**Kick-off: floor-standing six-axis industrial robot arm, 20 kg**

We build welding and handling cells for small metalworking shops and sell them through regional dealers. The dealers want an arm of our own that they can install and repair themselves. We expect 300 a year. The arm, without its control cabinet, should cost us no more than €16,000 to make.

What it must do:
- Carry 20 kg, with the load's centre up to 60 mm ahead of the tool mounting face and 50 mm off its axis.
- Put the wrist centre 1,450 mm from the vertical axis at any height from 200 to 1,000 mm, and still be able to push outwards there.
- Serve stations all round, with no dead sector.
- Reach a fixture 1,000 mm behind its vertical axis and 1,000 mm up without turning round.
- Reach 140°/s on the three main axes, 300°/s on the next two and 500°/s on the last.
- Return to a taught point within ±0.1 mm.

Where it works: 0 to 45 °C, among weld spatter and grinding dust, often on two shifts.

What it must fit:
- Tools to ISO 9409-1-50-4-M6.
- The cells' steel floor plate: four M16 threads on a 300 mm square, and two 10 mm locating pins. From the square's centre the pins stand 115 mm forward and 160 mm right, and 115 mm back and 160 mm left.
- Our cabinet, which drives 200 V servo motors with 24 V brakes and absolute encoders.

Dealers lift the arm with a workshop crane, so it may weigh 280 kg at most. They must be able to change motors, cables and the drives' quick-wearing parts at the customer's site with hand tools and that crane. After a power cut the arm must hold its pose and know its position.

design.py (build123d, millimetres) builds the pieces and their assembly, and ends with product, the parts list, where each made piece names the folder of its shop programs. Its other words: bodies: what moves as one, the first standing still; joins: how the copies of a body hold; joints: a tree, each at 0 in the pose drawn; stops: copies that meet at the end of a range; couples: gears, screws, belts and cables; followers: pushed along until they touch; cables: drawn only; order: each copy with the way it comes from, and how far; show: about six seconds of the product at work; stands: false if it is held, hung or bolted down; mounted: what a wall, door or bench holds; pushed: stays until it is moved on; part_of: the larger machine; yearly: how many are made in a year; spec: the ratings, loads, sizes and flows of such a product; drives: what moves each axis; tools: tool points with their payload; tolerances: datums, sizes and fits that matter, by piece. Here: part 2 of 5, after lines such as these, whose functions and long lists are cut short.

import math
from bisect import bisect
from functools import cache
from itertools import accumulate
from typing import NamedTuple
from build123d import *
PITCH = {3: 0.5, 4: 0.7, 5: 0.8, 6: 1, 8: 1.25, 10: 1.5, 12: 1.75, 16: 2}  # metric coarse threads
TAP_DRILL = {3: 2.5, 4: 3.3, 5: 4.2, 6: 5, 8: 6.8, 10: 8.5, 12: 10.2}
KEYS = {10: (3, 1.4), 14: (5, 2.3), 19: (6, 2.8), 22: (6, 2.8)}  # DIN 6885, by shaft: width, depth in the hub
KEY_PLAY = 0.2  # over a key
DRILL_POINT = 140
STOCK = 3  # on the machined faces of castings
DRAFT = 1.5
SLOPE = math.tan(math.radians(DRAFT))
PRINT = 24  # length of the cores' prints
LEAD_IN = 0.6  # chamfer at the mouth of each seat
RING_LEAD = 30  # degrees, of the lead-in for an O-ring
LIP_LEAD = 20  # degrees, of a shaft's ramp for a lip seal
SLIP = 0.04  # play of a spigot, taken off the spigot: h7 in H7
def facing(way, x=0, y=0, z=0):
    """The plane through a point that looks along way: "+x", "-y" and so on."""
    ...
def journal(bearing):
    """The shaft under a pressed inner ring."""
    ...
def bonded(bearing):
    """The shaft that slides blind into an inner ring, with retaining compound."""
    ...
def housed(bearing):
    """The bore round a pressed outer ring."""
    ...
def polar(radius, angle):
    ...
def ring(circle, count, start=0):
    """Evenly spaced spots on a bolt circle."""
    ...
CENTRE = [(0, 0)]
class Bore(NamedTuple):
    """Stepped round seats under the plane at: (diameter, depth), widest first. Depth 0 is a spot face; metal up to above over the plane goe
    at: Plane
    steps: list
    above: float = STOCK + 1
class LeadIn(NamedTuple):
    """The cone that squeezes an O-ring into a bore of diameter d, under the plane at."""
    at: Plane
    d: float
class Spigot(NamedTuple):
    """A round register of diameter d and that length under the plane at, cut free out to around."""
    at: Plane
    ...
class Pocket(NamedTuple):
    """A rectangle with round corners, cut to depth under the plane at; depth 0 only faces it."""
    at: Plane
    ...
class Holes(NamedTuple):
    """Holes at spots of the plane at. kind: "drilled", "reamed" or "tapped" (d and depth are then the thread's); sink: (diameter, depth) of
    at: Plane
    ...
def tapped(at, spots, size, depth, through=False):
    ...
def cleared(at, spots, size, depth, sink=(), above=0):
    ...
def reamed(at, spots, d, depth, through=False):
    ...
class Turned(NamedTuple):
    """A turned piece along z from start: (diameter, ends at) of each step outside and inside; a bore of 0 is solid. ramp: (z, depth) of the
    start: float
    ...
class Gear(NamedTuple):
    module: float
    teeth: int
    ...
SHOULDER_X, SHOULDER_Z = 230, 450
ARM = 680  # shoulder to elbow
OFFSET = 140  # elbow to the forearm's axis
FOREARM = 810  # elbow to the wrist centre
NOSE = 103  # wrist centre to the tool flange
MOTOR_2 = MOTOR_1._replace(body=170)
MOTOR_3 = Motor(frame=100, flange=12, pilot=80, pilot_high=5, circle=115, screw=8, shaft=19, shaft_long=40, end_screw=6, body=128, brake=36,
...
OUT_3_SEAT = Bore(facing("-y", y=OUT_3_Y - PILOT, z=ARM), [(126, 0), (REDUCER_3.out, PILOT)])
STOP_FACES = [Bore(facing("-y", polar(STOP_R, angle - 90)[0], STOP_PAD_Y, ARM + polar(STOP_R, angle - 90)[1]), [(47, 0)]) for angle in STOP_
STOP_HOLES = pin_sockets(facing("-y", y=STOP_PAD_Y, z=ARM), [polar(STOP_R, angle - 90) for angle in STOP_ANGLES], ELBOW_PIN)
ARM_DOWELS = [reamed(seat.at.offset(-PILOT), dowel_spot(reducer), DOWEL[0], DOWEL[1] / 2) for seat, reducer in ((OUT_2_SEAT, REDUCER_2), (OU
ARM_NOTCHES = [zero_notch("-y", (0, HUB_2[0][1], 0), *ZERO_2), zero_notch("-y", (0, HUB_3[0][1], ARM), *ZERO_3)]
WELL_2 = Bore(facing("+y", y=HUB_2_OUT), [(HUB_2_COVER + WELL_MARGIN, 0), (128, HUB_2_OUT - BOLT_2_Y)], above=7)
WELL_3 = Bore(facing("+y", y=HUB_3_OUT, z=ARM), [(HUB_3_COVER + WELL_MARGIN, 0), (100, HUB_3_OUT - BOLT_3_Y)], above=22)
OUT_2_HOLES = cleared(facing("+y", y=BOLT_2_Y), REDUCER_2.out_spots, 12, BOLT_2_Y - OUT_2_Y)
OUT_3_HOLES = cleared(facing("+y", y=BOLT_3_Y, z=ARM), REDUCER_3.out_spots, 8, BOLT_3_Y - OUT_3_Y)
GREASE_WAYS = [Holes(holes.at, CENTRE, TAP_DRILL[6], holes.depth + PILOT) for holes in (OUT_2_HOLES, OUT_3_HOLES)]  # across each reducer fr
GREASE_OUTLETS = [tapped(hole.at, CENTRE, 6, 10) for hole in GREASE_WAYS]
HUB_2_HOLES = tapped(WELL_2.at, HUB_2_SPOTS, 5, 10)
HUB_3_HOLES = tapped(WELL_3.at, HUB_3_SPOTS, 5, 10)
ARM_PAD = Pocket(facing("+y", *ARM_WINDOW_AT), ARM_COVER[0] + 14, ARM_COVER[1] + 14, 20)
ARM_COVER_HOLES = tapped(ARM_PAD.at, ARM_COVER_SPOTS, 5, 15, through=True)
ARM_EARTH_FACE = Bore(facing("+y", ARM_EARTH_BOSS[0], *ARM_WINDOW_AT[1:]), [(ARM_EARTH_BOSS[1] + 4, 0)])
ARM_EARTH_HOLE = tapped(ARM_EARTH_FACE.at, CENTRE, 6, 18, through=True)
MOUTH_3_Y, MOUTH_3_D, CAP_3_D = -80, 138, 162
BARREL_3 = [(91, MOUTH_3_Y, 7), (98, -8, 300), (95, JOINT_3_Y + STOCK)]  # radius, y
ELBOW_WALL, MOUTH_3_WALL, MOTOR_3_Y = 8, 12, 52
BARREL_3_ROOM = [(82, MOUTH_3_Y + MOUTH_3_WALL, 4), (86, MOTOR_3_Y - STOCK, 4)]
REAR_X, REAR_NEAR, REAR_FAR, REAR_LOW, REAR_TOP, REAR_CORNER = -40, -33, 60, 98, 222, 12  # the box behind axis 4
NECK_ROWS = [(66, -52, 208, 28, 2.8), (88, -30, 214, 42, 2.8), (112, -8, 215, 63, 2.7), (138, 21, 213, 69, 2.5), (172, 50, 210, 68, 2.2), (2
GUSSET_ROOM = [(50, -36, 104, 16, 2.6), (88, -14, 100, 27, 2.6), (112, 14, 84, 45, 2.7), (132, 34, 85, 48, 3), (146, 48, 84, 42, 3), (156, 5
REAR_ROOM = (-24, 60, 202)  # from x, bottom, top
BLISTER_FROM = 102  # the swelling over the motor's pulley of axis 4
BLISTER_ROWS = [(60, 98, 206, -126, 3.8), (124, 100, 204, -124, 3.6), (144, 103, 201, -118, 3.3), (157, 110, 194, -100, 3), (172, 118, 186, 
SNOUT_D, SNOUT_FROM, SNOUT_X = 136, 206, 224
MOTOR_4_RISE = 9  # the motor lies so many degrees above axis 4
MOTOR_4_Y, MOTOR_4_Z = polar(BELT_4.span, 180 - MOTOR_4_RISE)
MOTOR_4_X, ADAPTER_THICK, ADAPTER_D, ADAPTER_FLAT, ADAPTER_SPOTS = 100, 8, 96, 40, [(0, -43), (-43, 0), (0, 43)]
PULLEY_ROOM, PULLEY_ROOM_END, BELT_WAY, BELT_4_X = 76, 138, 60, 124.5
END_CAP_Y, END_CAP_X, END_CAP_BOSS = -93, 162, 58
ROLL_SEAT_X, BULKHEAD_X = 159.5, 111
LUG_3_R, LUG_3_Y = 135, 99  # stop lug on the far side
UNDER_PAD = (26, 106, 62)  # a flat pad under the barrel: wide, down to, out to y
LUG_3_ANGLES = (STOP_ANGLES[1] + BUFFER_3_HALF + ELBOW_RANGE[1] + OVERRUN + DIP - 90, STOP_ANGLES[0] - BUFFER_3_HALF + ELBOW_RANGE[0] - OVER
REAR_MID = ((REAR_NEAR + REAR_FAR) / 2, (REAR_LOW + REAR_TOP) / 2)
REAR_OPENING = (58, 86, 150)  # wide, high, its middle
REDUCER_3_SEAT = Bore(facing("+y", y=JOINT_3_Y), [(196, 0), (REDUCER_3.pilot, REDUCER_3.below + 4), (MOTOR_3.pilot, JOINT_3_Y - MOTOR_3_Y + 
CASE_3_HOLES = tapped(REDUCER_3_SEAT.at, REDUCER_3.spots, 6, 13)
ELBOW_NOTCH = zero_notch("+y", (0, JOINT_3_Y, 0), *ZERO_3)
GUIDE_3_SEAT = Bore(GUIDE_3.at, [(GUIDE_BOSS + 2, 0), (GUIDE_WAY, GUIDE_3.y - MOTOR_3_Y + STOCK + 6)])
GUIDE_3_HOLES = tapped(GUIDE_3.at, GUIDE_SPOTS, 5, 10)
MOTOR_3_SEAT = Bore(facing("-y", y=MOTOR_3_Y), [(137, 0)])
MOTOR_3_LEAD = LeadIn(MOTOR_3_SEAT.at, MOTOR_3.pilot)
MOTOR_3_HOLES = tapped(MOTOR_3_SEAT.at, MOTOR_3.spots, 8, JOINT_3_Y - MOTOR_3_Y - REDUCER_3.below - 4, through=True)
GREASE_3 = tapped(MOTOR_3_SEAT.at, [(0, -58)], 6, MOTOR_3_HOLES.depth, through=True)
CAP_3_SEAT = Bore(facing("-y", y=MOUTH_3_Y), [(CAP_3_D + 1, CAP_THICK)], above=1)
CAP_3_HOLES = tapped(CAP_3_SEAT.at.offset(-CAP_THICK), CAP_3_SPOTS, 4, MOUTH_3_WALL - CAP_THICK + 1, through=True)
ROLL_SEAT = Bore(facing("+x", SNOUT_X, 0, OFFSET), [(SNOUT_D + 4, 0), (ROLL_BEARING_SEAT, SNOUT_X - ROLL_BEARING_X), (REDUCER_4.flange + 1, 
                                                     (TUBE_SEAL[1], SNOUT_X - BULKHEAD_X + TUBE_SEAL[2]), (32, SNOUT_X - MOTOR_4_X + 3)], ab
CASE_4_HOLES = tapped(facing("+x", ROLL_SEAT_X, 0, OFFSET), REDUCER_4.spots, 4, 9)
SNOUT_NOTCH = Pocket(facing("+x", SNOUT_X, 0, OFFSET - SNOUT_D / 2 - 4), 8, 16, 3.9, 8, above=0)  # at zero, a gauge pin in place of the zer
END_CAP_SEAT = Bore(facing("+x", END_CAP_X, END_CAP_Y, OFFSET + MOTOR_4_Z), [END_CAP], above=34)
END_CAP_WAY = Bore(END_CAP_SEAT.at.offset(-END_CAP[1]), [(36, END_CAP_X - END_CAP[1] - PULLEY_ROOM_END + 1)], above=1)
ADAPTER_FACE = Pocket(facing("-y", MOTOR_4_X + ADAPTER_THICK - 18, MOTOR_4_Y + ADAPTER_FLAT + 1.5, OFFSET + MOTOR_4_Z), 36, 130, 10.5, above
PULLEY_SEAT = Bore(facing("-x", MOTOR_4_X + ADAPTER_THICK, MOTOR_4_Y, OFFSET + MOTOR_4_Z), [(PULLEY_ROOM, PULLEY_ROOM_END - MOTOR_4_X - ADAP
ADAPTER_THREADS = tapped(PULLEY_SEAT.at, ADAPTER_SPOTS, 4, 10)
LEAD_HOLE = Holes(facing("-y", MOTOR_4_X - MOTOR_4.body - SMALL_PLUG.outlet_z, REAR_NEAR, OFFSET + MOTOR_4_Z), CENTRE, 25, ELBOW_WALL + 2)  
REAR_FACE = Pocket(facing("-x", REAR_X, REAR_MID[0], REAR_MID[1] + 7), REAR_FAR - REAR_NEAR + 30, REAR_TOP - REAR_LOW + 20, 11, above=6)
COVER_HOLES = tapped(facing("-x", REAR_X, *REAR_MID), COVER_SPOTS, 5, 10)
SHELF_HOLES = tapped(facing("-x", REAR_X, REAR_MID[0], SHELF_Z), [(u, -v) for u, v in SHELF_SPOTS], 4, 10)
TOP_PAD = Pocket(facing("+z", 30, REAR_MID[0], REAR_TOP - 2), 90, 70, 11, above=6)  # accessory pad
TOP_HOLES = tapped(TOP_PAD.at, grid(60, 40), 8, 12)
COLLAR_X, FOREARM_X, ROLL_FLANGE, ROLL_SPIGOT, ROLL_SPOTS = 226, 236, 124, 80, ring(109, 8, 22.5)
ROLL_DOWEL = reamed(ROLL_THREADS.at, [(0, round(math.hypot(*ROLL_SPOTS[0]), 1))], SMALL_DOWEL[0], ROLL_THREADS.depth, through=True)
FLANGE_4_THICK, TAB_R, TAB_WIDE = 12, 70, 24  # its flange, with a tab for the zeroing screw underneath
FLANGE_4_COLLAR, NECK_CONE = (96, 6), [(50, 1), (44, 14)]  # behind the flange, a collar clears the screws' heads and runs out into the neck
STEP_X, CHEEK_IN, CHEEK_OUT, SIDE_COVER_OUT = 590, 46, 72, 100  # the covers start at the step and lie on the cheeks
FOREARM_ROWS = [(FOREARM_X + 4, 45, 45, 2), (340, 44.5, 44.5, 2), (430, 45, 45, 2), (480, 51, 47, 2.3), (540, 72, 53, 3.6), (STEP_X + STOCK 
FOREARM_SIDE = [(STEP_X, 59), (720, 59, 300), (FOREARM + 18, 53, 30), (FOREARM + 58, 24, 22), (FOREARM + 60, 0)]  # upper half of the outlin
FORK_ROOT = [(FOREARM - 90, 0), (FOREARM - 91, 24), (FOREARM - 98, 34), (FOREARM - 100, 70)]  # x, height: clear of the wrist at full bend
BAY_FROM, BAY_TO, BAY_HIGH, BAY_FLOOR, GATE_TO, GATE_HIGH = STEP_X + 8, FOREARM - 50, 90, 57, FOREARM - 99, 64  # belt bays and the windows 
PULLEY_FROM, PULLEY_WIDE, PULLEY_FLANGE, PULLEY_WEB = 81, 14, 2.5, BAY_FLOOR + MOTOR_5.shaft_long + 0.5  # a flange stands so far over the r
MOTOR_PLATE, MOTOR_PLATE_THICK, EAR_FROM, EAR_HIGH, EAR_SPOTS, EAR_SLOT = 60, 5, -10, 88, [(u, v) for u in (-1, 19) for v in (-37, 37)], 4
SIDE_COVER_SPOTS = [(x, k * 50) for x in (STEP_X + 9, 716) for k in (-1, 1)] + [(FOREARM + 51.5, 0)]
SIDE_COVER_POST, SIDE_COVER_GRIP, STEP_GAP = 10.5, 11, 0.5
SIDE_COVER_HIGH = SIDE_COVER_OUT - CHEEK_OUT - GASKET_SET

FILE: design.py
SIDE_COVER_SEAT = Pocket(facing("-z", (STEP_X + FOREARM_SIDE[-1][0]) / 2), 330, 150, 45)
SIDE_COVER_HOLES = cleared(Plane.XY.offset(SIDE_COVER_HIGH), SIDE_COVER_SPOTS, 4, SIDE_COVER_HIGH, sink=(8, SIDE_COVER_HIGH - SIDE_COVER_GRIP))
BEND_ROLLER_Y, TRUNNION_BEARING_Y = 49, 48
BEND_CAP_SPOTS = ring(83, 8, 22.5)

FOREARM_SEAT = Bore(facing("-x", FOREARM_X), [(2 * TAB_R + 30, 0), (ROLL_SPIGOT, 6)], above=6)
FOREARM_HOLES = cleared(FOREARM_SEAT.at, ROLL_SPOTS, 6, FLANGE_4_THICK + STOCK + 1)
FLANGE_4_BACK = Spigot(facing("+x", FOREARM_X + FLANGE_4_THICK + FLANGE_4_COLLAR[1]), *FLANGE_4_COLLAR, 2 * TAB_R + 30, above=0)
TAB_HOLE = tapped(FOREARM_SEAT.at, [(0, TAB_R)], 8, FLANGE_4_THICK + STOCK + 1, through=True)
FOREARM_DOWEL_WAY = Holes(FOREARM_SEAT.at, [(u, -v) for u, v in ROLL_DOWEL.spots], SMALL_DOWEL[0] + DOWEL_PLAY, SMALL_DOWEL[1] - ROLL_DOWEL.depth + 1, through=False)
SIDES = ("+y", 1), ("-y", -1)
CHEEK_FACES = [Pocket(facing(way, STEP_X + 150, k * CHEEK_OUT), 300, 150, 11, above=28) for way, k in SIDES]
BAYS = [Pocket(facing(way, (BAY_FROM + BAY_TO) / 2, k * CHEEK_OUT), BAY_TO - BAY_FROM, BAY_HIGH, 7, CHEEK_OUT - BAY_FLOOR, above=0) for way, k in SIDES]
SIDE_COVER_THREADS = [tapped(facing(way, y=k * CHEEK_OUT), SIDE_COVER_SPOTS, 4, 10) for way, k in SIDES]
MOTOR_5_AT, MOTOR_6_AT = facing("+y", FOREARM - BELT_5.span, BAY_FLOOR), facing("-y", FOREARM - BELT_6.span, -BAY_FLOOR)
EAR_THREADS = [tapped(at, EAR_SPOTS, 4, BAY_FLOOR - CHEEK_IN + 2, through=True) for at in (MOTOR_5_AT, MOTOR_6_AT)]
MOTOR_PLATE_HOLES = tapped(facing("-z"), MOTOR_5.spots, 4, MOTOR_PLATE_THICK, through=True)
FORK_SEAT = Bore(facing("+y", FOREARM, CHEEK_OUT), [(BEND_ROLLER[1], CHEEK_OUT - BEND_ROLLER_Y), (70, CHEEK_OUT - CHEEK_IN + 3)], above=0)
FAR_SEAT = Bore(facing("+y", FOREARM, -CHEEK_IN - 1), [(housed(BEARING_6810), TRUNNION_BEARING_Y + BEARING_6810[2] - CHEEK_IN - 1)], above=2)
FAR_MOUTH = Bore(FAR_SEAT.at, [(BEARING_6810[1] + 1, 0.5)], above=2)  # leads the bearing in
ZERO_5 = (-39, 5)  # at zero, a gauge pin goes through the near cheek into the wrist: x, diameter
CHEEK_ZERO = reamed(facing("-y", FOREARM + ZERO_5[0], -CHEEK_OUT), CENTRE, ZERO_5[1], CHEEK_OUT - CHEEK_IN + 1, through=True)
TRUNNION_HOLE = Bore(facing("-y", FOREARM, -CHEEK_OUT), [(58, CHEEK_OUT - CHEEK_IN + 1)], above=0)
BEND_CAP_THREADS = tapped(FORK_SEAT.at, BEND_CAP_SPOTS, 3, 8)

# ---------------------------------------------------------------- wrist, measured from its centre

WRIST_R, WRIST_SIDE, WRIST_FRONT, WRIST_CORNER = 45, 44.5, 38, 54
HUB_Y, SPLINE_5_Y, SPLINE_6_X = 33, 62, 53  # floors of the side seats; seats of the two circular splines
CUP_5_Y, CUP_6_X = SPLINE_5_Y - CUP_LONG, SPLINE_6_X + CUP_LONG
MITRE, MITRE_FACE, MITRE_BACK, MITRE_FRONT = Gear(1.5, 20, 0.16), 6, 24, 11
SMALL_SHAFT, SHOULDER_D, KEY_LONG, END_THREAD = BEARING_6900[0], 12, 8, 9
OUTER_BEARING_Y = 70
INPUT_SEAL_Y, CAP_END = OUTER_BEARING_Y + BEARING_6900[2] + 1, PULLEY_FROM - 0.8  # a lip seal keeps the grease from each belt
CAP_FLANGE, CAP_RELIEF = 78, (54, 1)  # the relief clears wave generator and flexspline
BEARING_LAND, END_FLOAT = 18, 0.1  # the shoulder between two 6900s holds their shaft both ways, with this play
CARRIER_FROM, CARRIER_TO, CARRIER_BODY, CARRIER_SPOTS = 34, 42, 36, ring(46, 4, 45)
TRUNNION_SPOTS, NOSE_SPOTS, RETAINER_SPOTS = ring(41, 6, 30), ring(78, 4, 45), ring(73, 8, 22.5)
CLAMP_RING_D, CLAMP_RING_THICK = 46, 2
NOSE_D, NOSE_END, ROLLER_6_X, RETAINER_D, RETAINER_END = 88, 84, CUP_6_X + CLAMP_RING_THICK, 81, 94
TOOL_D, TOOL_CIRCLE, TOOL_RECESS, TOOL_THICK = 63, 50, (31.5, 6), 11  # ISO 9409-1-50-4-M6

WRIST_HUB_SEAT = Bore(facing("+y", y=WRIST_SIDE), [(130, 0), (BEND_ROLLER[0], WRIST_SIDE - HUB_Y)])
WRIST_HUB_THREADS = tapped(facing("+y", y=HUB_Y), CUP_SPOTS, CUP_SCREW, 20)
WRIST_GREASE_WAY = Holes(WRIST_HUB_THREADS.at, CENTRE, GREASE_WAY, 16)  # from the mitre gears to the bend's reducer
WRIST_TRUNNION_SEAT = Bore(facing("-y", y=-WRIST_SIDE), [(130, 0), (BEARING_6810[0], WRIST_SIDE - HUB_Y), (34, WRIST_SIDE + 4)])
WRIST_TRUNNION_THREADS = tapped(facing("-y", y=-HUB_Y), TRUNNION_SPOTS, 3, 8)
WRIST_ZERO = reamed(Plane(WRIST_TRUNNION_SEAT.at.location * Pos(ZERO_5[0], 0)), CENTRE, ZERO_5[1], 8)
WRIST_FRONT_SEAT = Bore(facing("+x", WRIST_FRONT), [(120, 0), (SPLINE_D, WRIST_FRONT - CARRIER_FROM), (CARRIER_BODY + 1, WRIST_FRONT + 17)], above=5)
WRIST_CARRIER_THREADS = tapped(facing("+x", CARRIER_FROM), CARRIER_SPOTS, 3, 7.5)
WRIST_NOSE_THREADS = tapped(WRIST_FRONT_SEAT.at, NOSE_SPOTS, 4, 9)
WRIST_PLUG_FACE = Bore(facing("+z", 20, 0, WRIST_R - 4), [(14, 0)], above=5)
WRIST_PLUG_HOLE = tapped(WRIST_PLUG_FACE.at, CENTRE, 6, 23, through=True)

BEND_HUB = Turned(HUB_Y, [(BEND_ROLLER[0] - SLIP, WRIST_SIDE + 2), (journal(BEND_ROLLER), BEND_ROLLER_Y + BEND_ROLLER[2]), (64, BEND_ROLLER_Y + BEND_ROLLER[2] + 1.5)],
                  [(9.5, CUP_5_Y - BEARING_685[2]), (housed(BEARING_685), CUP_5_Y), (CUP_BOSS, CUP_5_Y + 1.5), (53, BEND_ROLLER_Y + BEND_ROLLER[2] + 1.5)])
BEND_HUB_HOLES = cleared(Plane.XY.offset(CUP_5_Y), CUP_SPOTS, CUP_SCREW, CUP_5_Y - HUB_Y)
SPACER_END = BEND_ROLLER_Y - 0.2  # backs up the pressed ring, and lets the hub seat
BEND_SPACER = Turned(WRIST_SIDE, [(66, SPACER_END)], [(BEND_ROLLER[0] + 0.2, SPACER_END)])
TRUNNION_SPACER = Turned(WRIST_SIDE + 0.2, [(54, TRUNNION_BEARING_Y)], [(BEARING_6810[0] + 0.2, TRUNNION_BEARING_Y)], edge=0.3)  # keeps the 6810 on its shoulder
SEAL_SLEEVE = Turned(OUTER_BEARING_Y + BEARING_6900[2], [(INPUT_SEAL[0], PULLEY_FROM - 0.5)], [(SMALL_SHAFT + SLIP, PULLEY_FROM - 0.5)])
BEND_CAP = Turned(BEND_ROLLER_Y + BEND_ROLLER[2], [(BEND_ROLLER[1] - SLIP, CHEEK_OUT), (90, CAP_FLANGE), (30, CAP_END)],
                  [(SPLINE_D, SPLINE_5_Y + SPLINE_WIDE), (CAP_RELIEF[0], SPLINE_5_Y + SPLINE_WIDE + CAP_RELIEF[1]), (housed(BEARING_6900), OUTER_BEARING_Y + BEARING_6900[2]), (BEARING_LAND, INPUT_SEAL_Y), (INPUT_SEAL[1], CAP_END)], edge=0.3)
BEND_CAP_HOLES = cleared(Plane.XY.offset(CAP_FLANGE), BEND_CAP_SPOTS, 3, CAP_FLANGE - CHEEK_OUT, sink=(6, 3))
SPLINE_5_HOLES = tapped(facing("-z", z=SPLINE_5_Y + SPLINE_WIDE), SPLINE_SPOTS, 3, CAP_FLANGE - SPLINE_5_Y - SPLINE_WIDE, through=True)
BEND_OUTLET = tapped(BEND_CAP_HOLES.at, [polar(24.2, 15)], 6, CAP_FLANGE - SPLINE_5_Y - SPLINE_WIDE, through=True)  # old grease leaves here
SHAFT_END = PULLEY_WEB + 2.5
WAVE_5_FROM = OUTER_BEARING_Y - WAVE_END + WAVE_START
BEND_SHAFT = Turned(CUP_5_Y - BEARING_685[2], [(BEARING_685[0], CUP_5_Y), (6.5, CUP_5_Y + 1.5), (10.5, WAVE_5_FROM - 3), (SHOULDER_D, WAVE_5_FROM), (SMALL_SHAFT, SHAFT_END)], edge=0.3)
BYPASS_D, BYPASS_Y = 3, CUP_5_Y + 6  # holes lead the grease past the small bearings
BEND_SHAFT_WAY = Holes(facing("-z", z=BEND_SHAFT.start), CENTRE, BYPASS_D, BYPASS_Y - BEND_SHAFT.start + 2, through=False)
BEND_SHAFT_PORTS = Holes(facing("+x", SHOULDER_D / 2, 0, BYPASS_Y), CENTRE, BYPASS_D, SHOULDER_D)  # open into the flexspline
CROSS_SHAFT = Turned(MITRE_FRONT + 0.5, [(SMALL_SHAFT, MITRE_BACK + BEARING_6900[2]), (SHOULDER_D, OUTER_BEARING_Y), (SMALL_SHAFT, SHAFT_END)], edge=0.3)
TWIST_BEARING_X = SPLINE_6_X - WAVE_END - BEARING_6900[2]
TWIST_SHAFT = Turned(MITRE_FRONT + 0.5, [(SMALL_SHAFT, MITRE_BACK + BEARING_6900[2]), (SHOULDER_D, TWIST_BEARING_X), (SMALL_SHAFT, SPLINE_6_X)], edge=0.3)
MITRE_KEY, PULLEY_KEY = 17.5, SHAFT_END - 5  # middles of the keys along their shafts
BEND_KEYS, CROSS_KEYS, TWIST_KEYS = (WAVE_5_FROM + 8, PULLEY_KEY), (MITRE_KEY, PULLEY_KEY), (MITRE_KEY, SPLINE_6_X - 7)
TRUNNION = Turned(MITRE_BACK, [(30, HUB_Y), (bonded(BEARING_6810), TRUNNION_BEARING_Y + BEARING_6810[2] + 1), (28, CAP_END)],
                  [(housed(BEARING_6900), MITRE_BACK + BEARING_6900[2]), (BEARING_LAND, OUTER_BEARING_Y - END_FLOAT), (housed(BEARING_6900), CAP_END)])
TRUNNION_HOLES = cleared(Plane.XY.offset(TRUNNION.outside[1][1]), TRUNNION_SPOTS, 3, TRUNNION.outside[1][1] - HUB_Y, sink=(6, 4))
BEVEL_CARRIER = Turned(MITRE_BACK, [(CARRIER_BODY, CARRIER_FROM), (SPLINE_D - SLIP, CARRIER_TO)],
                       [(housed(BEARING_6900), MITRE_BACK + BEARING_6900[2]), (BEARING_LAND, TWIST_BEARING_X - END_FLOAT), (housed(BEARING_6900), CARRIER_TO - 3), (34, CARRIER_TO)])
BEVEL_CARRIER_HOLES = cleared(Plane.XY.offset(CARRIER_TO), CARRIER_SPOTS, 3, CARRIER_TO - CARRIER_FROM, sink=(6, 4.2))
CARRIER_WAYS = Holes(Plane.XY.offset(CARRIER_TO - 3), ring(29, 2, 90), BYPASS_D, CARRIER_TO - 3 - MITRE_BACK)  # from the mitre gears to the twist's reducer
WRIST_NOSE = Turned(WRIST_FRONT, [(NOSE_D, NOSE_END)], [(SPLINE_D, SPLINE_6_X), (53, ROLLER_6_X - 2), (56, ROLLER_6_X), (TWIST_ROLLER[1], NOSE_END)], edge=0.6)
NOSE_HOLES = cleared(Plane.XY.offset(NOSE_END), NOSE_SPOTS, 4, NOSE_END - WRIST_FRONT, sink=(7.5, 8.5))
SPLINE_6_HOLES = tapped(facing("-z", z=SPLINE_6_X), SPLINE_SPOTS, 3, 8)
NOSE_PLUG_FACE = Bore(facing("+x", NOSE_D / 2 - 4, 0, 68), [(14, 0)], above=5)  # on the far side, ahead of the cheek
TWIST_OUTLET = tapped(NOSE_PLUG_FACE.at, CENTRE, 6, 14, through=True)  # old grease leaves here
RETAINER_THREADS = tapped(NOSE_HOLES.at, RETAINER_SPOTS, 3, 10.5)
ROLLER_6_END = ROLLER_6_X + TWIST_ROLLER[2]
FLANGE_SEAL_X = ROLLER_6_END + FLANGE_SEAL[2] + 0.3  # its air side
RETAINER = Turned(NOSE_END, [(RETAINER_D, RETAINER_END)], [(TWIST_ROLLER[1], ROLLER_6_END), (FLANGE_SEAL[1], FLANGE_SEAL_X), (54, NOSE - TOOL_THICK - 0.4), (TOOL_D + 1, RETAINER_END)], edge=0.3)
RETAINER_HOLES = cleared(Plane.XY.offset(RETAINER_END), RETAINER_SPOTS, 3, RETAINER_END - NOSE_END, sink=(6, 3.5))
RETAINER_ZERO = reamed(RETAINER_HOLES.at, [(0, 36.5)], 4, 5)  # at zero, a gauge has one pin in here and one in the flange's dowel hole
TOOL_FLANGE = Turned(CUP_6_X - 3, [(CUP_BORE - SLIP, ROLLER_6_X), (journal(TWIST_ROLLER), ROLLER_6_END), (FLANGE_SEAL[0], NOSE - TOOL_THICK), (TOOL_D, NOSE)], [(0, NOSE - TOOL_RECESS[1]), (TOOL_RECESS[0], NOSE)], ramp=(ROLLER_6_END, 0.4))
FLANGE_THREADS = tapped(facing("-z", z=ROLLER_6_X), CUP_SPOTS, CUP_SCREW, 11.5)
TOOL_THREADS = tapped(Plane.XY.offset(NOSE), ring(TOOL_CIRCLE, 4, 45), 6, 7.5)
TOOL_DOWEL = Holes(TOOL_THREADS.at, [(0, TOOL_CIRCLE / 2)], 6, 7, "reamed", through=False)


# ================================================================ shapes that many pieces share

UPRIGHT = Plane((0, 0, 0), x_dir=(0, 0, 1), z_dir=(0, 1, 0))  # lofts that rise, parted across y
LEVEL = Plane((0, 0, 0), x_dir=(1, 0, 0), z_dir=(0, -1, 0))  # lofts along x, parted across y
ON_BASE = (Align.CENTER, Align.CENTER, Align.MIN)


def section(x, y0, y1, z0, z1, n, mid, slope):
    """The outline across X at x: y0 to y1 wide at height mid, z0 to z1 high. n (above, below): 2 an ellipse, 6 nearly square. Both halves lean in from mid by slope."""
    y, half, edges = (y0 + y1) / 2, (y1 - y0) / 2, []
    for high, power in zip((z1 - mid, z0 - mid), n):
        lean = min(slope * abs(high), 0.6 * half)
        turns = [k * math.pi / 400 for k in range(401)]
        rise = [abs(math.sin(t)) ** (2 / power) if 0 < k < 400 else 0 for k, t in enumerate(turns)]
        fine = [Vector(x, y + (half - lean * r) * math.copysign(abs(math.cos(t)) ** (2 / power), math.cos(t)), mid + high * r) for t, r in zip(turns, rise)]
        run = [0, *accumulate((b - a).length for a, b in zip(fine, fine[1:]))]
        spots = [(bisect(run, s := run[-1] * k / 12) - 1, s) for k in range(1, 12)]
        points = [fine[0], *(fine[i] + (fine[i + 1] - fine[i]) * ((s - run[i]) / (run[i + 1] - run[i])) for i, s in spots), fine[-1]]
        ways = [Vector(0, -lean, way * high).normalized() * (run[-1] / 12) for way in (1, -1)]
        edges.append(Edge.make_spline(points, ways, parameters=list(range(13)), scale=False))
    return Wire(edges)


def even(rows):
    """Rows at even steps, on curves that pass through the given ones and never overshoot them."""
    flat = [(*r[:5], *(r[5] if isinstance(r[5], tuple) else (r[5], r[5])), r[6]) for r in rows]
    steps = [math.hypot(b[0] - a[0], max(abs(v - u) for u, v in zip(a[1:5], b[1:5]))) for a, b in zip(flat, flat[1:])]
    rates = [[(v - u) / h for u, v in zip(a, b)] for a, b, h in zip(flat, flat[1:], steps)]
    slopes = [rates[0], *([2 * p * q / (p + q) if p * q > 0 else 0 for p, q in zip(a, b)] for a, b in zip(rates, rates[1:])), rates[-1]]
    out, count = [], min(max(round(sum(steps) / 24), 12), 28)
    for i in range(count):
        s, k = i * sum(steps) / (count - 1), 0
        while k < len(steps) - 1 and s > steps[k]:
            s, k = s - steps[k], k + 1
        t, h = s / steps[k], steps[k]
        r = [(1 + 2 * t) * (1 - t) ** 2 * a + t * (1 - t) ** 2 * h * p + t * t * (3 - 2 * t) * b + t * t * (t - 1) * h * q for a, b, p, q in zip(flat[k], flat[k + 1], slopes[k], slopes[k + 1])]
        out.append((*r[:5], (r[5], r[6]), r[7]))
    return out


def flowing(rows, wall=0, at=Plane.XY):
    """A smooth solid along X through rows (x, y0, y1, z0, z1, fullness, parting), drafted from the parting; with wall, the room inside it."""
    def rate(rows, k, i):
        a, b = rows[max(k - 1, 0)], rows[min(k + 1, len(rows) - 1)]
        return (b[i] - a[i]) / (b[0] - a[0])

    rows = even([(r[0], *(r[i] + wall * math.hypot(1, rate(rows, k, i)) * (1 if i % 2 else -1) for i in range(1, 5)), *r[5:]) for k, r in enumerate(rows)])
    steep = [min(math.hypot(1, max(abs(rate(rows, k, 1)), abs(rate(rows, k, 2)))), 4) for k in range(len(rows))]
    return Solid.make_loft([at * section(*r, SLOPE * s) for r, s in zip(rows, steep)])


def outline(points):
    """A polygon; a third number rounds that corner."""
    with BuildSketch() as shape:
        Polygon(*[point[:2] for point in points], align=None)
        for u, v, *radius in points:
            if radius:
                fillet(shape.vertices().sort_by_distance((u, v, 0))[0], radius[0])
    return shape.sketch


def both_halves(upper):
    """An outline from its upper half."""
    return outline([*upper, *((u, -v, *radius) for u, v, *radius in reversed(upper) if v)])


def plate(width, height, corner=0, x=0, y=0):
    with BuildSketch() as shape:
        with Locations((x, y)):
            if 2 * corner == width:
                SlotOverall(height, width, rotation=90)
            elif corner:
                RectangleRounded(width, height, corner)
            else:
                Rectangle(width, height)
    return shape.sketch


def sector(inner, outer, start, end, corner):
    with BuildSketch() as shape:
        Circle(outer)
        Circle(inner, mode=Mode.SUBTRACT)
        Polygon((0, 0), polar(2 * outer, start), polar(2 * outer, end), align=None, mode=Mode.INTERSECT)
        fillet(shape.vertices(), corner)
    return shape.sketch


def spun(points, at=Plane.XY, hollow=False):
    """A round solid about the normal of at, from (radius, height, rounding); closed along the axis unless hollow."""
    if not hollow:
        points = [*([(0, points[0][1])] if points[0][0] else []), *points, *([(0, points[-1][1])] if points[-1][0] else [])]
    with BuildPart() as solid:
        revolve(Plane.XZ * outline(points), Axis.Z)
    return solid.part.solid().moved(at.location)


def raised(sketch, at, height, edge=0, draft=DRAFT):
    """A sketch raised from the plane at with draft, its far edge rounded."""
    with BuildPart() as solid:
        extrude(sketch, height, dir=(0, 0, 1), taper=draft)
        if edge:
            fillet(solid.faces().sort_by(Axis.Z)[-1].edges(), edge)
    return solid.part.solid().moved(at.location)


def boss(d, at, height, edge=0):
    """A round boss or core print with draft."""
    return spun([(d / 2, 0), (d / 2 - SLOPE * height, height, *([edge] if edge else []))], at)


def gable(at, pull, draft=DRAFT, span=500):
    """What to cut away beyond the plane at, so that an end which lies along the pull is drafted both ways."""
    fall = span * math.tan(math.radians(draft))
    with BuildPart() as roof:
        with BuildSketch(Plane(at.origin, x_dir=at.z_dir, z_dir=at.z_dir.cross(Vector(pull)))):
            Polygon((0, 0), (-fall, span), (span, span), (span, -span), (-fall, -span), align=None)
        extrude(amount=span, both=True)
    return roof.part


def end_print(d, at, pull, inside=0):
    """The print of a core that lies in the parting: from inside behind the plane at to its drafted end."""
    with BuildPart() as stub:
        add(spun([(d / 2, -inside), (d / 2, PRINT + 1)], at))
        add(gable(at.offset(PRINT), pull), mode=Mode.SUBTRACT)
    return stub.part


def seat_profile(bore):
    """(radius, height) down a Bore, with the lead-in of each seat."""
    points, top = [], bore.above
    for k, (d, depth) in enumerate(bore.steps):
        lead = lead_in(bore, k)
        mouth = -bore.steps[k - 1][1] if k else 0
        if lead:
            points += [(d / 2 + lead, top)] * (top > mouth) + [(d / 2 + lead, mouth), (d / 2, mouth - lead)]
        else:
            points.append((d / 2, top))
        points.append((d / 2, -depth))
        top = -depth
    return points


def lead_in(bore, k):
    """The chamfer at the mouth of a Bore's step k: none on a spot face, nor where no face is cut round the mouth."""
    d, depth = bore.steps[k]
    return LEAD_IN if depth and (bore.steps[k - 1][0] - d > 3 if k else not bore.above) else 0


def drill_depth(holes):
    """How deep the drill's full diameter goes."""
    if holes.through or holes.kind == "drilled":
        return holes.depth
    return holes.depth + (2 * PITCH[holes.d] if holes.kind == "tapped" else 1)


def drill_size(holes):
    return {"drilled": holes.d, "tapped": TAP_DRILL.get(holes.d), "reamed": round(holes.d - (0.2 if holes.d <= 13 else 0.5), 1)}[holes.kind]


def drill_point(d):
    return d / 2 / math.tan(math.radians(DRILL_POINT / 2))


def hole_profile(holes):
    r, top = holes.d / 2, holes.above + (STOCK if holes.sink else 0)
    points = [(holes.sink[0] / 2, top), (holes.sink[0] / 2, -holes.sink[1]), (r, -holes.sink[1])] if holes.sink else [(r, top)]
    points.append((r, -holes.depth))
    if not holes.through:
        drill, deep = drill_size(holes), drill_depth(holes)
        points += [(drill / 2, -holes.depth), (drill / 2, -deep)] * (deep > holes.depth) + [(0, -deep - drill_point(drill))]
    return points


def cuts(*features):
    """The solids that features take out of a piece."""
    solids = []
    for f in features:
        if isinstance(f, Bore):
            solids.append(spun(seat_profile(f), f.at))
        elif isinstance(f, LeadIn):
            deep = LEAD_IN / math.tan(math.radians(RING_LEAD))
            solids.append(spun([(f.d / 2 + 2 * LEAD_IN, deep), (f.d / 2 - LEAD_IN, -2 * deep)], f.at))
        elif isinstance(f, Spigot):
            solids.append(spun([(f.d / 2, f.above), (f.around / 2, f.above), (f.around / 2, -f.length), (f.d / 2, -f.length)], f.at, hollow=True))
        elif isinstance(f, Pocket):
            solids.append(raised(plate(f.width, f.height, f.corner), f.at.offset(-f.depth), f.depth + f.above, draft=0))
        else:
            hole = spun(hole_profile(f))
            solids += [hole.moved(f.at.location * Pos(x, y)) for x, y in f.spots]
    return solids


def machined(pattern, cores, features):
    """A casting: its pattern less its cores, and then each feature in turn."""
    with BuildPart() as casting:
        add(pattern)
        for core in cores:
            add(core, mode=Mode.SUBTRACT)
        for feature in features:
            add(cuts(feature), mode=Mode.SUBTRACT)
    return casting.part

def turned_sides(piece):
    """(radius, z) along the outside and along the inside of a turned piece, each from start to end, with the edges broken."""
    def side(steps, sign):
        points, z = [], piece.start
        for k, (d, end) in enumerate(steps):
            before = sign * (d - steps[k - 1][0]) / 2 if k else 9
            after = sign * (d - steps[k + 1][0]) / 2 if k + 1 < len(steps) else 9
            lead, trail = (piece.edge if d and step > 1.5 * piece.edge else 0 for step in (before, after))
            (lead, run), (trail, out) = ((piece.ramp[1], piece.ramp[1] / math.tan(math.radians(LIP_LEAD))) if size and sign > 0 and at == piece.ramp[0] else (size, size) for size, at in ((lead, z), (trail, end)))
            points += [(d / 2 - sign * lead, z), (d / 2, z + run)] if lead else [(d / 2, z)]
            points += [(d / 2, end - out), (d / 2 - sign * trail, end)] if trail else [(d / 2, end)]
            z = end
        return points

    return side(piece.outside, 1), side(piece.inside or [(0, piece.end)], -1)


def half_section(piece):
    outside, inside = turned_sides(piece)
    return Plane.XZ * outline(outside + inside[::-1])


def flank(gear, radius, teeth=None):
    """Half a tooth's angle, in degrees, at that radius of an involute of 20 degrees."""
    teeth = teeth or gear.teeth
    pitch, pressure = gear.module * teeth / 2, math.radians(20)
    here = math.acos(min(pitch * math.cos(pressure) / radius, 1))
    return math.degrees((math.pi * gear.module / 2 - gear.backlash) / (2 * pitch) + math.tan(pressure) - pressure - math.tan(here) + here)


def tooth_gaps(gear, start, end):
    """What the hob takes out of a blank between two heights; a tooth stays on +x."""
    tip, root, step = gear.tip / 2 + 0.2, gear.pitch / 2 - 1.25 * gear.module, 360 / gear.teeth
    base = max(root, gear.pitch / 2 * math.cos(math.radians(20)))
    with BuildPart() as gap:
        with BuildSketch(Plane.XY.offset(start)):
            with BuildLine():
                left, right = ([polar(r, middle + k * flank(gear, r)) for r in (root, base, (2 * base + tip) / 3, tip)] for middle, k in ((0, 1), (step, -1)))
                for side in (left, right):
                    ThreePointArc(side[1:])
                    if base > root:
                        Line(side[:2])
                Line(left[0], right[0])
                Line(left[-1], right[-1])
            make_face()
        extrude(amount=end - start)
    return [gap.part.solid().moved(Rot(0, 0, k * step)) for k in range(gear.teeth)]


def keyway(shaft, start, end):
    """The way for a parallel key through a hub, on +x."""
    wide, deep = KEYS[shaft]
    return Solid.make_box(shaft / 2 + deep, wide, end - start, Plane((0, -wide / 2, start)))


def key_shape(shaft, middle, long, top):
    """A round-ended key in a shaft along z, on +x, from the floor of its seat out to top."""
    wide, deep = KEYS[shaft]
    floor = shaft / 2 + deep - KEY_PLAY - wide
    with BuildPart() as key:
        with BuildSketch(facing("+x", floor, 0, middle)):
            SlotOverall(long, wide, rotation=90)
        extrude(amount=top - floor)
    return key.part


def angle_section(long, high, thick):
    """Sheet bent once, inner radius = thickness: a leg along +u and a leg along +v from the outer corner."""
    return outline([(0, 0, 2 * thick), (long, 0), (long, thick), (thick, thick, thick), (thick, high), (0, high)])


# ================================================================ base and swivel

BASE_CUTS = [BASE_SOLE, ANCHORS, FOOT_PINS, DECK_FACE, CARRIER_HOLES, BASE_RIM, CARRIER_SEAT, CARRIER_DOWEL, STOP_WELL, DOG_SLOT, STOP_1_HOLES,
             NECK_FACE, PORT, BOX_HOLES, ENTRY_HOLES, EARTH_HOLE, DOG_PIN_HOLE, *LUG_FACES, DRAIN_GALLERY, DRAIN_DROP, *LUG_HOLES, MARK_FLATS[0], MARK_HOLES[0]]


def base_lug():
    """The arched lug, on -y."""
    half, lean = LUG_WIDE / 2, 0.1 * LUG_HIGH
    with BuildPart() as lug:
        extrude(Plane.XZ * outline([(-half, -STOCK), (half, -STOCK), (half - lean, LUG_HIGH, half - lean + 1), (lean - half, LUG_HIGH, half - lean + 1)]), LUG_OUT + 5, dir=(0, -1, 0))
        split(bisect_by=facing("-y", y=-LUG_OUT).rotated((-DRAFT, 0, 0)), keep=Keep.BOTTOM)
        fillet(lug.faces().sort_by(Axis.Y)[0].edges().sort_by(Axis.Z)[1:], 3)
    return lug.part


@cache
def base_pattern():
    sole, top = Plane.XY.offset(-STOCK), BASE_HIGH + STOCK
    neck_rear = NECK_X - STOCK - 2.5
    with BuildPart() as pattern:
        add(raised(plate(FOOT, FOOT, FOOT_CORNER), sole, FOOT_HIGH + STOCK, edge=3))
        add(spun([(DRUM_D / 2 - 8, FOOT_HIGH - 4), (DRUM_D / 2 + 4, FOOT_HIGH - 1), (DRUM_D / 2, FOOT_HIGH + 3, 6), (DRUM_D / 2 - SLOPE * (top - FOOT_HIGH), top)]))
        add(raised(plate(-neck_rear, NECK_WIDE, 10, x=neck_rear / 2), sole, top + STOCK, draft=1.1))
        add([base_lug().rotate(Axis.Z, turn) for turn in (0, 90, 180)])
        boss_top = CARRIER_Z + PILOT + STOCK
        add(spun([(0, boss_top), (DECK_BOSS / 2 - 2, boss_top, 2), (DECK_BOSS / 2, DECK_TOP, 4), (WELL_D / 2 - 2, DECK_TOP, 8), (WELL_D / 2, top + 1)]), mode=Mode.SUBTRACT)
    return pattern.part


@cache
def base_prints():
    """Under the sole, and over the deck's bore."""
    return [raised(base_room_plan(), facing("-z", z=-STOCK), PRINT), boss(56, Plane.XY.offset(CARRIER_Z + PILOT + STOCK), PRINT)]


def base_room_plan():
    with BuildSketch() as plan:
        Circle(WELL_D / 2 + 2)
        add(plate(-CHANNEL_END, CHANNEL_WIDE, 12, x=CHANNEL_END / 2))
        fillet(plan.vertices().filter_by(lambda v: abs(math.hypot(v.X, v.Y) - WELL_D / 2 - 2) < 0.01 and v.X < 0 and abs(v.Y) > 1), 12)
    return plan.sketch


@cache
def base_core():
    """The room under the deck, less the boss for the carrier and the drain's rib."""
    ceiling = facing("-z", z=DECK_TOP - DECK_THICK + 1)
    drop = ceiling.origin.Z - DECK_UNDER + STOCK
    with BuildPart() as core:
        add(raised(base_room_plan(), Plane.XY.offset(-STOCK), DECK_TOP - DECK_THICK + STOCK, edge=6))
        add([boss(DECK_FACE.steps[0][0] - 4, ceiling, drop, edge=2), raised(plate(DRAIN_RIB, WELL_D / 2, 3, y=-WELL_D / 4 - 10), ceiling, drop - STOCK - 0.5, edge=2)], mode=Mode.SUBTRACT)
        add(spun([(29, DECK_UNDER - STOCK - 1), (28, CARRIER_Z + PILOT + STOCK)]))
        add(base_prints())
    return core.part


def make_base():
    return machined(base_pattern(), [base_core()], BASE_CUTS)


SWIVEL_CUTS = [SWIVEL_SEAT, CASE_1_HOLES, TURRET_BOLTS, TURRET_SEAT, MOTOR_1_SEAT, MOTOR_1_HOLES, TURRET_DOWEL, GREASE_1, POST_HOLES, MARK_FLATS[1], MARK_HOLES[1]]


@cache
def swivel_housing_pattern():
    seat, gear_room = SWIVEL_SEAT_Z - STOCK, GEAR_BEARING_Z - 1 - STOCK
    pilot, step = REDUCER_1.pilot / 2 - STOCK, SWIVEL_SEAT_Z + REDUCER_1.below
    inner, outer, roof = GALLERY[0] / 2, GALLERY[1] / 2, GALLERY[2]
    with BuildPart() as pattern:
        add(spun([(0, gear_room), (76, gear_room, 4), (77, step, 3), (pilot - 1, step, 3), (pilot, seat), (inner - 2, seat, 2), (inner, roof, 3), (outer, roof, 3), (outer + 2, COLLAR_LOW, 3),
                  (COLLAR_D / 2 - 0.6, COLLAR_LOW, 2), (COLLAR_D / 2 + 0.8, FLANGE_LOW - 1, 4), (FLANGE_D / 2 - 0.3, FLANGE_LOW, 4), (FLANGE_D / 2, SWIVEL_PARTING), (FLANGE_D / 2 - 0.1, SWIVEL_PARTING + 3, 5), (FLANGE_D / 2 - 7, FLANGE_TOP)]))
        reach, wide, low = STOP_LUG
        add(raised(plate(reach - outer - 6, wide, 4, x=(reach + outer + 6) / 2), facing("-z", z=FLANGE_LOW + 4), FLANGE_LOW + 4 - low, edge=3))
    return pattern.part


def make_swivel_housing():
    return machined(swivel_housing_pattern(), [], SWIVEL_CUTS)


# ================================================================ turret

TURRET_CUTS = [TURRET_SOLE, TURRET_SPIGOT, TURRET_THREADS, TURRET_DOWEL_WAY, REDUCER_2_SEAT, CASE_2_HOLES, STOP_2_HOLES, TURRET_NOTCH, GUIDE_2_SEAT, GUIDE_2_HOLES, MOTOR_2_SEAT, MOTOR_2_LEAD, MOTOR_2_HOLES, GREASE_2,
               CAP_2_HOLES, BACK_FACE, BACK_WINDOW, BACK_HOLES]
AXIS_2 = facing("+y", SHOULDER_X, 0, SHOULDER_Z)


@cache
def hood(wall=0):
    return flowing([(*row, 0) for row in TURRET_ROWS], wall, UPRIGHT)


def rib(start, end, share=1, higher=0, deeper=0):
    """A ridge on the hood's near flank that dies out at both ends: gentle above, steep below. Narrower, higher and deeper, it is the groove behind it."""
    start, end = Vector(start[0], 0, start[1]), Vector(end[0], 0, end[1])
    up = (end - start).normalized().cross(Vector(0, 1, 0))

    def on_flank(point, proud):
        return min((hit for hit, _ in hood().find_intersection_points(Axis(point, (0, 1, 0)))), key=lambda hit: hit.Y) - Vector(0, proud, 0)

    sections = []
    for k in range(9):
        middle, swell = start + (end - start) * (k / 8) + up * higher, math.sin(math.pi * k / 8)
        wide, high = share * RIB_WIDE * (0.5 + 0.5 * swell), (RIB_HIGH + 2) * swell - 2
        crest = [on_flank(middle + up * wide * across, proud - deeper) for across, proud in ((-0.3, -7), (-0.2, 0.55 * high - 2), (0, high), (0.35, 0.55 * high - 2), (0.8, -7))]
        root = middle + Vector(0, crest[2].Y + high + 22, 0)
        sections.append(Wire([Edge.make_spline(crest, parameters=[0, 1, 2, 3.3, 4.8]), Edge.make_line(crest[-1], root), Edge.make_line(root, crest[0])]))
    return Solid.make_loft(sections)


@cache
def turret_pattern():
    with BuildPart() as barrel:
        add(spun(BARREL_2, AXIS_2))
        split(bisect_by=MOUTH_2, keep=Keep.BOTTOM)
        fillet(barrel.faces().sort_by(Axis.Y)[0].edges(), MOUTH_2_ROUND)
    with BuildPart() as pattern:
        add(hood())
        add(gable(facing("-z", z=FLOOR_Z - 5.7), (0, 1, 0), draft=1.1), mode=Mode.SUBTRACT)
        add(gable(BACK.offset(STOCK + 2), (0, 1, 0)), mode=Mode.SUBTRACT)
        add([rib(*ends) for ends in RIBS])
        add(barrel.part)
        add(boss(GUIDE_BOSS + 2, GUIDE_2.at.offset(-46), 46 + STOCK, edge=2))
        add(spun(CAP_2_RECESS, MOUTH_2), mode=Mode.SUBTRACT)
    return pattern.part


@cache
def turret_prints():
    """Under the foot, at the mouth and at the reducer's seat."""
    return [end_print(TURRET_FOOT - 22, facing("-z", z=FLOOR_Z - STOCK), (0, 1, 0)),
            boss(MOUTH_2_D + 2, facing("-y", SHOULDER_X, MOUTH_2_Y + 31, SHOULDER_Z), 2 * PRINT + 20),
            boss(REDUCER_2.pilot - 2 * STOCK, AXIS_2.offset(JOINT_2_Y - REDUCER_2.below - 1), REDUCER_2.below + STOCK + PRINT)]


@cache
def turret_core():
    with BuildSketch() as opening:
        Circle(FOOT_BORE / 2)
        add(plate(-FOOT_NOTCH[0], FOOT_NOTCH[1], 26, x=FOOT_NOTCH[0] / 2))
    with BuildPart() as barrel:
        add(spun(BARREL_2_ROOM, AXIS_2))
        split(bisect_by=MOUTH_2.offset(-MOUTH_2_WALL), keep=Keep.BOTTOM)
        fillet(barrel.faces().sort_by(Axis.Y)[0].edges(), 4)
    with BuildPart() as core:
        add(hood(TURRET_WALL))
        split(bisect_by=Plane.XY.offset(FOOT_TOP))
        split(bisect_by=BACK.offset(-TURRET_WALL), keep=Keep.BOTTOM)
        add([rib(*ends, *RIB_HOLLOW) for ends in RIBS])
        add(barrel.part)
        add(spun([(MOTOR_2_BOSS / 2 - 2, MOTOR_2_Y - STOCK, 5), (MOTOR_2_BOSS / 2, JOINT_2_Y)], AXIS_2), mode=Mode.SUBTRACT)
        add([boss(STOP_2_BOSS, Plane(place * Pos(0, 0, 1 - FACE_2_THICK)).reverse(), 10 - STOP_PIN.start - FACE_2_THICK + 2, edge=4) for place in STOP_2_HOLES.places()], mode=Mode.SUBTRACT)
        add(boss(GUIDE_BOSS - 2 * TURRET_WALL, GUIDE_2.at.offset(-60), 60 - GUIDE_2_FLOOR, edge=4))
        add(raised(opening.sketch, Plane.XY.offset(FLOOR_Z - STOCK - 1), FOOT_TOP - FLOOR_Z + STOCK + 2, draft=0))
        add(spun([(MOTOR_2.pilot / 2 - STOCK, MOTOR_2_Y - STOCK - 1), (MOTOR_2.pilot / 2 - STOCK, JOINT_2_Y)], AXIS_2))
        add(turret_prints())
    return core.part


def make_turret():
    return machined(turret_pattern(), [turret_core()], TURRET_CUTS)


# ================================================================ lower arm

ARM_CUTS = [OUT_2_SEAT, OUT_3_SEAT, *ARM_DOWELS, *ARM_NOTCHES, *STOP_FACES, STOP_HOLES, WELL_2, WELL_3, OUT_2_HOLES, OUT_3_HOLES, *GREASE_WAYS, *GREASE_OUTLETS, HUB_2_HOLES, HUB_3_HOLES, ARM_PAD, ARM_COVER_HOLES, ARM_EARTH_FACE, ARM_EARTH_HOLE]
HUB_2_AXIS, HUB_3_AXIS = facing("+y"), facing("+y", z=ARM)


def beam(wall=0):
    return flowing([(*row, ARM_FULL, ARM_PARTING) for row in ARM_ROWS[bool(wall):]], wall, UPRIGHT)


@cache
def lower_arm_pattern():
    with BuildPart() as pattern:
        add(beam())
        add([spun(HUB_2, HUB_2_AXIS), spun(HUB_3, HUB_3_AXIS)])
        for face, angle in zip(STOP_FACES, STOP_ANGLES):
            root = face.at.offset(STOP_PAD_Y - ARM_PARTING + 6)
            add(raised(plate(*STOP_PAD, 6).rotate(Axis.Z, angle), root, ARM_PARTING - 6 - STOP_PAD_Y + STOCK, edge=2))
        add(raised(plate(ARM_COVER[0] + 10, ARM_COVER[1] + 10, 24), ARM_PAD.at.offset(-18), 18 + STOCK))
        add(boss(ARM_EARTH_BOSS[1], ARM_EARTH_FACE.at.offset(-16), 16 + STOCK))
        for well, floor in ((WELL_2, BOLT_2_Y), (WELL_3, BOLT_3_Y)):
            add(boss(well.steps[1][0] - 2 * STOCK, well.at.offset(20).reverse(), well.at.origin.Y + 20 - floor - STOCK, edge=3), mode=Mode.SUBTRACT)
    return pattern.part


@cache
def lower_arm_prints():
    """At both troughs and at the window."""
    return [*(boss(2 * trough[-1][0], axis.offset(trough[-1][1]).reverse(), PRINT) for trough, axis in ((TROUGH_2, HUB_2_AXIS), (TROUGH_3, HUB_3_AXIS))),
            raised(plate(ARM_WINDOW[0] + 2, ARM_WINDOW[1] + 2, 20), ARM_PAD.at.offset(-24), 24 + STOCK + PRINT)]


@cache
def lower_arm_core():
    """The beam's room, and the trough round each hub's boss."""
    hubs = ((TROUGH_2, HUB_2_AXIS, OUT_2_Y, HUB_2_COVER), (TROUGH_3, HUB_3_AXIS, OUT_3_Y, HUB_3_COVER))
    with BuildPart() as core:
        add(beam(ARM_WALL))
        for trough, axis, seat, cover in hubs:
            (r, floor), face = trough[0], seat - PILOT - STOCK
            add(spun([(0, floor), *trough[1:]], axis))
            add(spun([(r, face, 2), (r + 1, floor + 1), (cover / 2 + 15, floor + 5), (cover / 2 + 17, 250)], axis), mode=Mode.SUBTRACT)
        for inner, start in (LUG_2[:2], LUG_2_RIB):
            add(raised(sector(inner, TROUGH_2[-1][0] + 5, 90 - LUG_2_HALF, 90 + LUG_2_HALF, 2), facing("-y", y=LUG_2[2]), LUG_2[2] - start, draft=0), mode=Mode.SUBTRACT)
        add(lower_arm_prints())
    return core.part


def make_lower_arm():
    return machined(lower_arm_pattern(), [lower_arm_core()], ARM_CUTS)


# ================================================================ elbow housing

ELBOW_CUTS = [REDUCER_3_SEAT, CASE_3_HOLES, ELBOW_NOTCH, GUIDE_3_SEAT, GUIDE_3_HOLES, MOTOR_3_SEAT, MOTOR_3_LEAD, MOTOR_3_HOLES, GREASE_3, CAP_3_SEAT, CAP_3_HOLES, ADAPTER_FACE, LEAD_HOLE,
              ROLL_SEAT, SNOUT_NOTCH, CASE_4_HOLES, END_CAP_SEAT, END_CAP_WAY,
              PULLEY_SEAT, ADAPTER_THREADS, REAR_FACE, COVER_HOLES, SHELF_HOLES, TOP_PAD, TOP_HOLES]
AXIS_3, AXIS_4 = facing("+y"), facing("+x", z=OFFSET)


def astride(sketch, near, far, edge=0):
    """A sketch in x and z, raised with draft to both sides of the parting y = 0."""
    with BuildPart() as block:
        add([raised(sketch, facing("-y"), -near, edge), raised(sketch.mirror(Plane.XZ), facing("+y"), far, edge)])
    return block.part

@cache
def elbow_housing_pattern():
    rear, top = REAR_X - STOCK - 2, REAR_TOP + 1
    with BuildPart() as blister:
        add(flowing([(x, low, high, -30, -near, n, 0) for x, low, high, near, n in BLISTER_ROWS], at=LEVEL))
        add(gable(facing("-x", BLISTER_FROM), (0, 1, 0)), mode=Mode.SUBTRACT)
    with BuildPart() as cap_boss:
        add(spun([(END_CAP_BOSS / 2 + 1, -34), (END_CAP_BOSS / 2, 6)], END_CAP_SEAT.at))
        add(raised(plate(40, END_CAP_BOSS + 2, 4, x=END_CAP_X - 12, y=OFFSET + MOTOR_4_Z), facing("-y"), -END_CAP_Y))
        add(gable(facing("+x", END_CAP_X + 1 - SLOPE * END_CAP_Y), (0, 1, 0)), mode=Mode.SUBTRACT)
    with BuildPart() as rear_box:  # it ends square, so that the cover's rim lies on it all round
        add(astride(outline([(rear - 20, 50, 16), (112, 50, 16), (136, 190, 30), (100, top, 30), (rear - 20, top, 16)]), REAR_NEAR, REAR_FAR, REAR_CORNER))
        add(gable(facing("-x", rear), (0, 1, 0)), mode=Mode.SUBTRACT)
    with BuildPart() as pattern:
        add(flowing([(x, low, high, -half, half, n, 0) for x, low, high, half, n in NECK_ROWS], at=LEVEL))
        add(spun(BARREL_3, AXIS_3))
        add([blister.part, cap_boss.part])
        add(boss(GUIDE_BOSS, GUIDE_3.at.offset(-24), 24 + STOCK, edge=2))
        add(astride(plate(UNDER_PAD[0], 20, 4, x=UNDER_PAD[0] / 2, y=10 - UNDER_PAD[1]), -4, UNDER_PAD[2], 2))
        add(rear_box.part)
        add(spun([(SNOUT_D / 2 - 4, SNOUT_FROM - 6), (SNOUT_D / 2, SNOUT_FROM, 3), (SNOUT_D / 2, SNOUT_X + STOCK + 3)], AXIS_4))
        add(gable(facing("+x", SNOUT_X + STOCK + 2), (0, 1, 0)), mode=Mode.SUBTRACT)
        add(raised(sector(BARREL_3[-1][0] - 4, LUG_3_R, *LUG_3_ANGLES, 4), facing("-y", y=LUG_3_Y), LUG_3_Y - 20, draft=-DRAFT))
    return pattern.part


@cache
def elbow_housing_prints():
    """At the mouth, at the reducer's seat, at the rear opening and at the snout."""
    wide, high, middle = REAR_OPENING
    long = REAR_ROOM[0] + 12 - REAR_X + STOCK + PRINT
    return [boss(MOUTH_3_D + 2, facing("-y", y=MOUTH_3_Y + 20), 20 + PRINT),
            boss(REDUCER_3.pilot - 2 * STOCK, AXIS_3.offset(JOINT_3_Y - REDUCER_3.below - 1), REDUCER_3.below + STOCK + PRINT),
            astride(plate(long, high, 6, x=REAR_ROOM[0] + 12 - long / 2, y=middle), REAR_MID[0] - wide / 2, REAR_MID[0] + wide / 2, 4),
            end_print(REDUCER_4.flange - 2 * STOCK, AXIS_4.offset(SNOUT_X + STOCK), (0, 1, 0), inside=SNOUT_X - ROLL_SEAT_X)]


@cache
def elbow_housing_cores():
    """One for the barrel, the box and the gusset; one for the bore of axis 4 and the belt's room."""
    start, low, top = REAR_ROOM
    with BuildPart() as main:
        add(flowing([(x, low, high, -half, half, n, 0) for x, low, high, half, n in GUSSET_ROOM], at=LEVEL))
        add(spun(BARREL_3_ROOM, AXIS_3))
        add(astride(plate(MOTOR_4_X - start, top - low, 10, x=(MOTOR_4_X + start) / 2, y=(top + low) / 2), REAR_NEAR + ELBOW_WALL, MOTOR_3_Y - STOCK - 1, 6))
        add(spun([(MOTOR_3.pilot / 2 - STOCK, MOTOR_3_Y - STOCK - 1), (MOTOR_3.pilot / 2 - STOCK, JOINT_3_Y)], AXIS_3))
        add(elbow_housing_prints()[:3])
    with BuildPart() as roll:
        add(spun([(REDUCER_4.pilot / 2 - STOCK, BULKHEAD_X + STOCK, 3), (REDUCER_4.pilot / 2 - STOCK, ROLL_SEAT_X + STOCK + 1)], AXIS_4))
        pulley_room, long = Plane(AXIS_4.location * Pos(MOTOR_4_Y, MOTOR_4_Z, BULKHEAD_X + STOCK + 1) * Rot(0, 0, -MOTOR_4_RISE)), PULLEY_ROOM_END - BULKHEAD_X - 2 * STOCK - 1
        add([boss(PULLEY_ROOM - 2 * STOCK - 2, pulley_room, long), raised(plate(60, BELT_WAY, 4, x=36), pulley_room, long)])
        add(elbow_housing_prints()[3])
    return [main.part, roll.part]


def make_elbow_housing():
    return machined(elbow_housing_pattern(), elbow_housing_cores(), ELBOW_CUTS)


# ================================================================ forearm

FOREARM_CUTS = [FOREARM_SEAT, FOREARM_HOLES, FLANGE_4_BACK, TAB_HOLE, FOREARM_DOWEL_WAY, *CHEEK_FACES, *BAYS, *SIDE_COVER_THREADS, *EAR_THREADS, FORK_SEAT, FAR_MOUTH, FAR_SEAT, TRUNNION_HOLE, CHEEK_ZERO, BEND_CAP_THREADS]
FOREARM_LOFT = [(x, -wide, wide, -high, high, n, 0) for x, wide, high, n in FOREARM_ROWS]


def across(upper, half):
    """An outline in x and z, given by its upper half, as a block from y = -half to half."""
    return raised(both_halves(upper), facing("-y", y=half), 2 * half, draft=0)


def along(upper, start, end):
    """An outline in y and z, symmetric both ways and given by its upper right quarter, as a block from x = start to end."""
    return raised(both_halves([*upper, *((-y, z) for y, z in reversed(upper))]), facing("+x", start), end - start, draft=0)


@cache
def forearm_pattern():
    cheek, gap, front = CHEEK_OUT + STOCK, CHEEK_IN, FOREARM_X + FLANGE_4_THICK + STOCK + 2
    with BuildPart() as fork_gap:
        add(across([*FORK_ROOT[:0:-1], FORK_ROOT[0]][::-1] + [(FOREARM + 70, FORK_ROOT[-1][1])], gap + 5))
        add(raised(outline([(gap, 0), (gap + 2, 72), (-gap - 2, 72), (-gap, 0), (-gap - 2, -72), (gap + 2, -72)]), facing("+x", STEP_X), 400, draft=0), mode=Mode.INTERSECT)
    with BuildPart() as head:
        add(across([(STEP_X - 20, 46), *FOREARM_SIDE], cheek + 5))
        add(raised(outline([(cheek + 1.6, 0), (cheek, 61), (-cheek, 61), (-cheek - 1.6, 0), (-cheek, -61), (cheek, -61)]), facing("+x", STEP_X - 30), 400, draft=0), mode=Mode.INTERSECT)
        add(fork_gap.part, mode=Mode.SUBTRACT)
    with BuildPart() as flange:
        with BuildSketch(facing("+x", FOREARM_X - STOCK - 3)):
            Circle(ROLL_FLANGE / 2)
            add(outline([(-TAB_WIDE / 2 - 4, -50), (TAB_WIDE / 2 + 4, -50), (TAB_WIDE / 2 - 1, -TAB_R - 11, 10), (1 - TAB_WIDE / 2, -TAB_R - 11, 10)]))
        extrude(amount=front - FOREARM_X + STOCK + 4)
        add([gable(facing("-x", FOREARM_X - STOCK - 2), (0, 0, 1)), gable(facing("+x", front - 0.2), (0, 0, 1))], mode=Mode.SUBTRACT)
    with BuildPart() as pattern:
        add(flowing(FOREARM_LOFT))
        add(gable(facing("+x", FOREARM_ROWS[-1][0] - 0.2), (0, 0, 1)), mode=Mode.SUBTRACT)
        add([head.part, flange.part, spun(NECK_CONE, facing("+x", FOREARM_X + FLANGE_4_THICK))])
    return pattern.part
